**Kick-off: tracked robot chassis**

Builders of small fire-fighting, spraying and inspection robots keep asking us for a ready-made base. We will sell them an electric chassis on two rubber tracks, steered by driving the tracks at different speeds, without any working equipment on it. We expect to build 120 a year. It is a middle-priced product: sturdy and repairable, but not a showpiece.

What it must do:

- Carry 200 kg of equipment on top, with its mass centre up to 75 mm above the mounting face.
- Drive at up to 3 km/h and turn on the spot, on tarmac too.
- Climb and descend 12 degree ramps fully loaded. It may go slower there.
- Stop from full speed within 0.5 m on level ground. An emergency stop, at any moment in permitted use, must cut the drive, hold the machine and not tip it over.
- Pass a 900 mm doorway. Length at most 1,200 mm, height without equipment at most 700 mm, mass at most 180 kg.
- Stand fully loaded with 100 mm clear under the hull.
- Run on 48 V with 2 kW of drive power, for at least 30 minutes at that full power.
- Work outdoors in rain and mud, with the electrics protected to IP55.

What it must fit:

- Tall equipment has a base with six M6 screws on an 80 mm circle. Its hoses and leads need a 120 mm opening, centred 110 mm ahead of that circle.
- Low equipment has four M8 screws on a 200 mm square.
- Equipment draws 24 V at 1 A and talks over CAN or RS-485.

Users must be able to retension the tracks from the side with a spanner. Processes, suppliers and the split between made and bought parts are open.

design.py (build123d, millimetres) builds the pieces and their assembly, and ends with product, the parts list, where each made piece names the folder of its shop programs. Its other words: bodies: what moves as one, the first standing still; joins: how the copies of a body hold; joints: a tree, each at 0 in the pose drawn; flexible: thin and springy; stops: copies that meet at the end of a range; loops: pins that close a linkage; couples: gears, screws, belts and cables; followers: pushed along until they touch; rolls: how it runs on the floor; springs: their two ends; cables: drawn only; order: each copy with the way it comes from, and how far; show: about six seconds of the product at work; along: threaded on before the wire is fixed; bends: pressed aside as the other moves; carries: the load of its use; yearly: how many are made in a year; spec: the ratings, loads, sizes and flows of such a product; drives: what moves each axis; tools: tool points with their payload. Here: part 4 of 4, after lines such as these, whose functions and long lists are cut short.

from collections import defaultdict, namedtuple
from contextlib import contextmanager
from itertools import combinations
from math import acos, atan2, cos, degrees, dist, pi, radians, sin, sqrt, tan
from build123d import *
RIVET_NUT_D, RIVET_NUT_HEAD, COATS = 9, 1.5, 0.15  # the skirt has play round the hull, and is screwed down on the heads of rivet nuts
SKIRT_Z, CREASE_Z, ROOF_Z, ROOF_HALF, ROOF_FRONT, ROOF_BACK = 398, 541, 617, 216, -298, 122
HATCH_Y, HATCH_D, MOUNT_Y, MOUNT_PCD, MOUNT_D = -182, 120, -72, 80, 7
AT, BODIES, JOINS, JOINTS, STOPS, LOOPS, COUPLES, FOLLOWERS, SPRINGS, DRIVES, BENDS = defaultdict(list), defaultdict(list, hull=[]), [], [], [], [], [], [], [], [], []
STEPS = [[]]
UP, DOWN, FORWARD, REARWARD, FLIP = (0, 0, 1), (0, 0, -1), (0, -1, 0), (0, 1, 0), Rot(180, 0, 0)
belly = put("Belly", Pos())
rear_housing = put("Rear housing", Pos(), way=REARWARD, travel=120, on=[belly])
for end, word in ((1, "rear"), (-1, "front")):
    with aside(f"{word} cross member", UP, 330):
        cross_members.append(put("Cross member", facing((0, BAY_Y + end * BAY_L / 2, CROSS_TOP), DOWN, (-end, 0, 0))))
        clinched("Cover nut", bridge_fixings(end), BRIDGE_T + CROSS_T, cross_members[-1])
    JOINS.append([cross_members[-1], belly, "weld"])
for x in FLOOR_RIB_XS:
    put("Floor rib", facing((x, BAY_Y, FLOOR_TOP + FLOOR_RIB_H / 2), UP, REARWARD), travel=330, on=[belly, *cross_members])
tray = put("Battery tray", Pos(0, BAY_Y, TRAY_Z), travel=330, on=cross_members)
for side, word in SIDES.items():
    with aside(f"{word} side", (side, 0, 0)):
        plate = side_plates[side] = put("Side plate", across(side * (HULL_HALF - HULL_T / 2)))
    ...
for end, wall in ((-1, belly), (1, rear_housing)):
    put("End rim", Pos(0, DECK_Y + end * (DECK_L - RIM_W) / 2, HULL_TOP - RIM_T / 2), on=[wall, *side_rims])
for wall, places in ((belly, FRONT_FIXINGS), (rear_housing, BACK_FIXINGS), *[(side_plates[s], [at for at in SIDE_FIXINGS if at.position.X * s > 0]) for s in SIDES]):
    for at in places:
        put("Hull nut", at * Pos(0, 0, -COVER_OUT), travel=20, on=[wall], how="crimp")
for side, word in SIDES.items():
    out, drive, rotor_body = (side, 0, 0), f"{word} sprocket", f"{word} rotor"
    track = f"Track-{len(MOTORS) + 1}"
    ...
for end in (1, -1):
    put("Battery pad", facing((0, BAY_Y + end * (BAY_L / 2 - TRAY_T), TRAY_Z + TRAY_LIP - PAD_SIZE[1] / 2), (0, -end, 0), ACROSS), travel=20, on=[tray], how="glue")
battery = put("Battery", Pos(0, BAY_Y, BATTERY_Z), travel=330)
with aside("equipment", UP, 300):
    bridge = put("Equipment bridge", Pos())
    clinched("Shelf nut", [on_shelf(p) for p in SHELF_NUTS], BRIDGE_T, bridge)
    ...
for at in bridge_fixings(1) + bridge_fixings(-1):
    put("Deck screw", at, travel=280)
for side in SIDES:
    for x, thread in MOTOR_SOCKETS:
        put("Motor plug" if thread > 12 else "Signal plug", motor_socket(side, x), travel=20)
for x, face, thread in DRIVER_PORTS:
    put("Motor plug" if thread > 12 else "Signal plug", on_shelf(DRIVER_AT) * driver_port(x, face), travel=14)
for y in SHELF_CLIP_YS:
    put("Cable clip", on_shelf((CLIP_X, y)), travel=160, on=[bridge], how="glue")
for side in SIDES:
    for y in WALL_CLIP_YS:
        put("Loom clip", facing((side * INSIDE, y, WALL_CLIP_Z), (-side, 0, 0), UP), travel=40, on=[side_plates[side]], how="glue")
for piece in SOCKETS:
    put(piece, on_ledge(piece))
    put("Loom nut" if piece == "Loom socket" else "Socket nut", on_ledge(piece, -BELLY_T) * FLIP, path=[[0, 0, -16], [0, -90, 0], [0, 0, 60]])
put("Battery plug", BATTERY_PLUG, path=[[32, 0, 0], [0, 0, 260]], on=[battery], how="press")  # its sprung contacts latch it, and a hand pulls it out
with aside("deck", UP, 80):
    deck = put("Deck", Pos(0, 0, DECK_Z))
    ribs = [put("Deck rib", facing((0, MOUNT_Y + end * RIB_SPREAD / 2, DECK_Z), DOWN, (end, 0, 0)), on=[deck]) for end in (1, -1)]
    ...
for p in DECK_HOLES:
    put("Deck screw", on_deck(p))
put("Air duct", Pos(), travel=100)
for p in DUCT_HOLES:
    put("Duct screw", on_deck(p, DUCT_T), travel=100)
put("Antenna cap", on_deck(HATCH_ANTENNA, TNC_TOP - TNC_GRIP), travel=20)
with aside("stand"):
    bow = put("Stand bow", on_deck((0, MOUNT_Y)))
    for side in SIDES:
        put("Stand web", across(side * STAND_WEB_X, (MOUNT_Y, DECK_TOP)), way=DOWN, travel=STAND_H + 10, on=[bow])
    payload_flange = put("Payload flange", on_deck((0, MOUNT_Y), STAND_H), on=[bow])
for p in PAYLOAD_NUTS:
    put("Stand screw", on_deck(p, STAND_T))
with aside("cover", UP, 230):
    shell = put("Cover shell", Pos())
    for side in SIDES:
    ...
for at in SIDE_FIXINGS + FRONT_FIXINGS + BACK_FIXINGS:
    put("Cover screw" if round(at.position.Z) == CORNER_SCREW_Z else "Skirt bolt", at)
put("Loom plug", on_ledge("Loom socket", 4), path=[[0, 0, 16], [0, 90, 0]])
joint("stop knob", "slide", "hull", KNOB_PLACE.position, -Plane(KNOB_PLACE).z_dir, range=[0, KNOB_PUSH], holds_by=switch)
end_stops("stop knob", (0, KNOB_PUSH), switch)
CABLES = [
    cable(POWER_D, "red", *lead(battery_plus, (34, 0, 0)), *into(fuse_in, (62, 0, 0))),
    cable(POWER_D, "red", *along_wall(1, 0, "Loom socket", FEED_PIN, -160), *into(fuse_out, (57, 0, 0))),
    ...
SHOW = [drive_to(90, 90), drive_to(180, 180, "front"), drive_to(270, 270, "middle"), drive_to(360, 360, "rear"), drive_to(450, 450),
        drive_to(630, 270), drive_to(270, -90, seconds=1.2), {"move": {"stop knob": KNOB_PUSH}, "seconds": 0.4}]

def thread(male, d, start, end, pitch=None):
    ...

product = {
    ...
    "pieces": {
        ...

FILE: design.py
        "Duct screw": {"bought": "stainless socket cap screw M4 x 12 with captive washer and locking patch", "material": "stainless steel 304", "finish": "stainless steel", "grams": 2, "threads": [thread(True, 4, (0, 0, 0), (0, 0, -11.2), 0.7)]},
        "Deck screw": {"bought": "stainless socket cap screw M6 x 16 with bonded sealing washer and nylon locking strip", "material": "stainless steel 304", "finish": "stainless steel", "grams": 7, "threads": [thread(True, 6, (0, 0, 0), (0, 0, -14))]},
        "Disconnect screw": {"bought": "ISO4762 M5x10 with locking patch", "finish": "stainless steel"},
        "Shelf screw": {"bought": "ISO4762 M4x10 with locking patch"},
        "Board screw": {"bought": "ISO4762 M3x8 with locking patch"},
        "Cover nut": {"bought": "CLINCH M6"},
        "Hull nut": {"bought": "closed-end rivet nut M6, flat head 13 x 1.5 with sealant, grip 0.5 to 3", "finish": "zinc steel", "grams": 5, "threads": [thread(False, 6, (0, 0, RIVET_NUT_HEAD), (0, 0, -13))]},
        "Deck spacer": {"bought": "aluminium spacer for M6, 10 x 4", "material": "aluminium 6061-T6", "finish": "aluminium", "grams": 0.5},
        "Shelf nut": {"bought": "CLINCH M4"},
        "Board standoff": {"bought": "STANDOFF M3x10"},
        "Payload nut": {"bought": "closed-end self-clinching nut M8", "material": "stainless steel 304", "finish": "stainless steel", "grams": 9, "threads": [thread(False, 8, (0, 0, -2.3), (0, 0, 12))]},
        "Duct nut": {"bought": "closed-end self-clinching nut M4", "material": "stainless steel 304", "finish": "stainless steel", "grams": 2, "threads": [thread(False, 4, (0, 0, -1.4), (0, 0, 7.5), 0.7)]},
    },
    "bodies": BODIES, "joins": JOINS, "joints": JOINTS, "stops": STOPS, "loops": LOOPS, "couples": COUPLES, "followers": FOLLOWERS,
    "springs": SPRINGS, "bends": BENDS, "drives": DRIVES, "order": STEPS[0],
    # 48 V, 45 A rated, 92 A peak, from a pack of 100 A peak: battery - 80 A fuse - stop knob - contactor - driver, and back, on 10 mm2. No pole lies on the hull.
    #   Left and right motor: driver channels 1 and 2, 22 A rated, 45 A at 200 N m, each by an orange 3 x 6 mm2 cable; Hall sensors and thermistor by a grey 7-core cable.
    #   Each stud of the contactor has a 10 mm2 link to a 5 A branch fuse. Behind these, on 0.75 mm2: the converter, and resistor and relay in series across the contactor.
    #   To start, the relay charges the driver; once that reports 90 % of the pack's volts, the contactor closes and the relay drops. With both open the driver is dead.
    #   Charging, 10 A: socket on the ledge - battery's own charge port, on 2 x 1.5 mm2.
    # 24 V, 5 A, from the converter behind the stop knob, to the controller board (J1, 4 A fuse), on 2 x 0.75 mm2; payload 1 A with CAN and RS-485, each behind a TVS array (J6); fan 0.25 A (J10).
    #   The yellow stop loop (J9) leads on through the knob's auxiliary contact to the coils of contactor, 0.17 A, and relay, 0.04 A (J2), and both brakes, 0.83 A each (J3, J4).
    #   So the knob cuts the battery, opens the contactor and lets the brakes fall in, even while the motors feed back; so does pulling the loom's plug.
    #   A 30 V suppressor across each coil ends its current at once, and the brakes are in within 50 ms. They hold 160 N m a sprocket: 1.7 times the pull of 25 degrees, laden.
    # 5 V, 0.5 A, from the board: receiver with its SBUS line (J7); a coax to each antenna. 3.3 V: logic and tilt sensor. CAN to the driver (J5), purple.
    #   The second antenna, a sealed 2.4 GHz whip with raised feed and TNC plug, 166 long, comes in the box with a TNC lead, and is set on top of the payload, with the lead through the lead hole in the tail. Loss of signal ramps the drives to a stop.
    # At the rated torque reducers, motors, brakes and driver lose 400 W. The duct blows the fan's 60 m3/h out through the right half of the rear opening, so that as much
    #   outside air comes in by its left half, the hatch and the gap round the skirt. That air and the hull's skin take the heat away at 14 K above the outside air.
    # A cable of several cores is drawn as one, and ends on its terminal without a lug or, on the board, a plug housing
    "cables": CABLES,
    # The payload bolts through the roof into the stand; a low one takes the stand's place under the cover, on the deck's four M8.
    # The slope limit is 15 degrees with any load; it is set for 200 kg on the roof, centred 85 above it.
    # The controller reads the tilt. It allows 0.83 m/s on level ground, and evenly less from there, down to 0.1 m/s at the limit; at 17 degrees it halts the machine and keeps the brakes on.
    #   This is to let the brakes fall in at any time without tipping it. Every stop that the controller commands is a ramp of 1 m/s2.
    "tools": [{"on": payload_flange, "at": [0, MOUNT_Y, ROOF_Z], "payload_kg": 200}],
    "carries": [{"on": [payload_flange], "newtons": 1962}],
    "rolls": {"along": FORWARD, "wheels": []},
    "show": SHOW,
    # IP55 holds for the hull under its deck, and for the switch and plugs in the open cover.
    "spec": {"size": [800, 1030, 650], "grams": 140000, "volts": 48, "watts": 2000, "ip": 55},
}
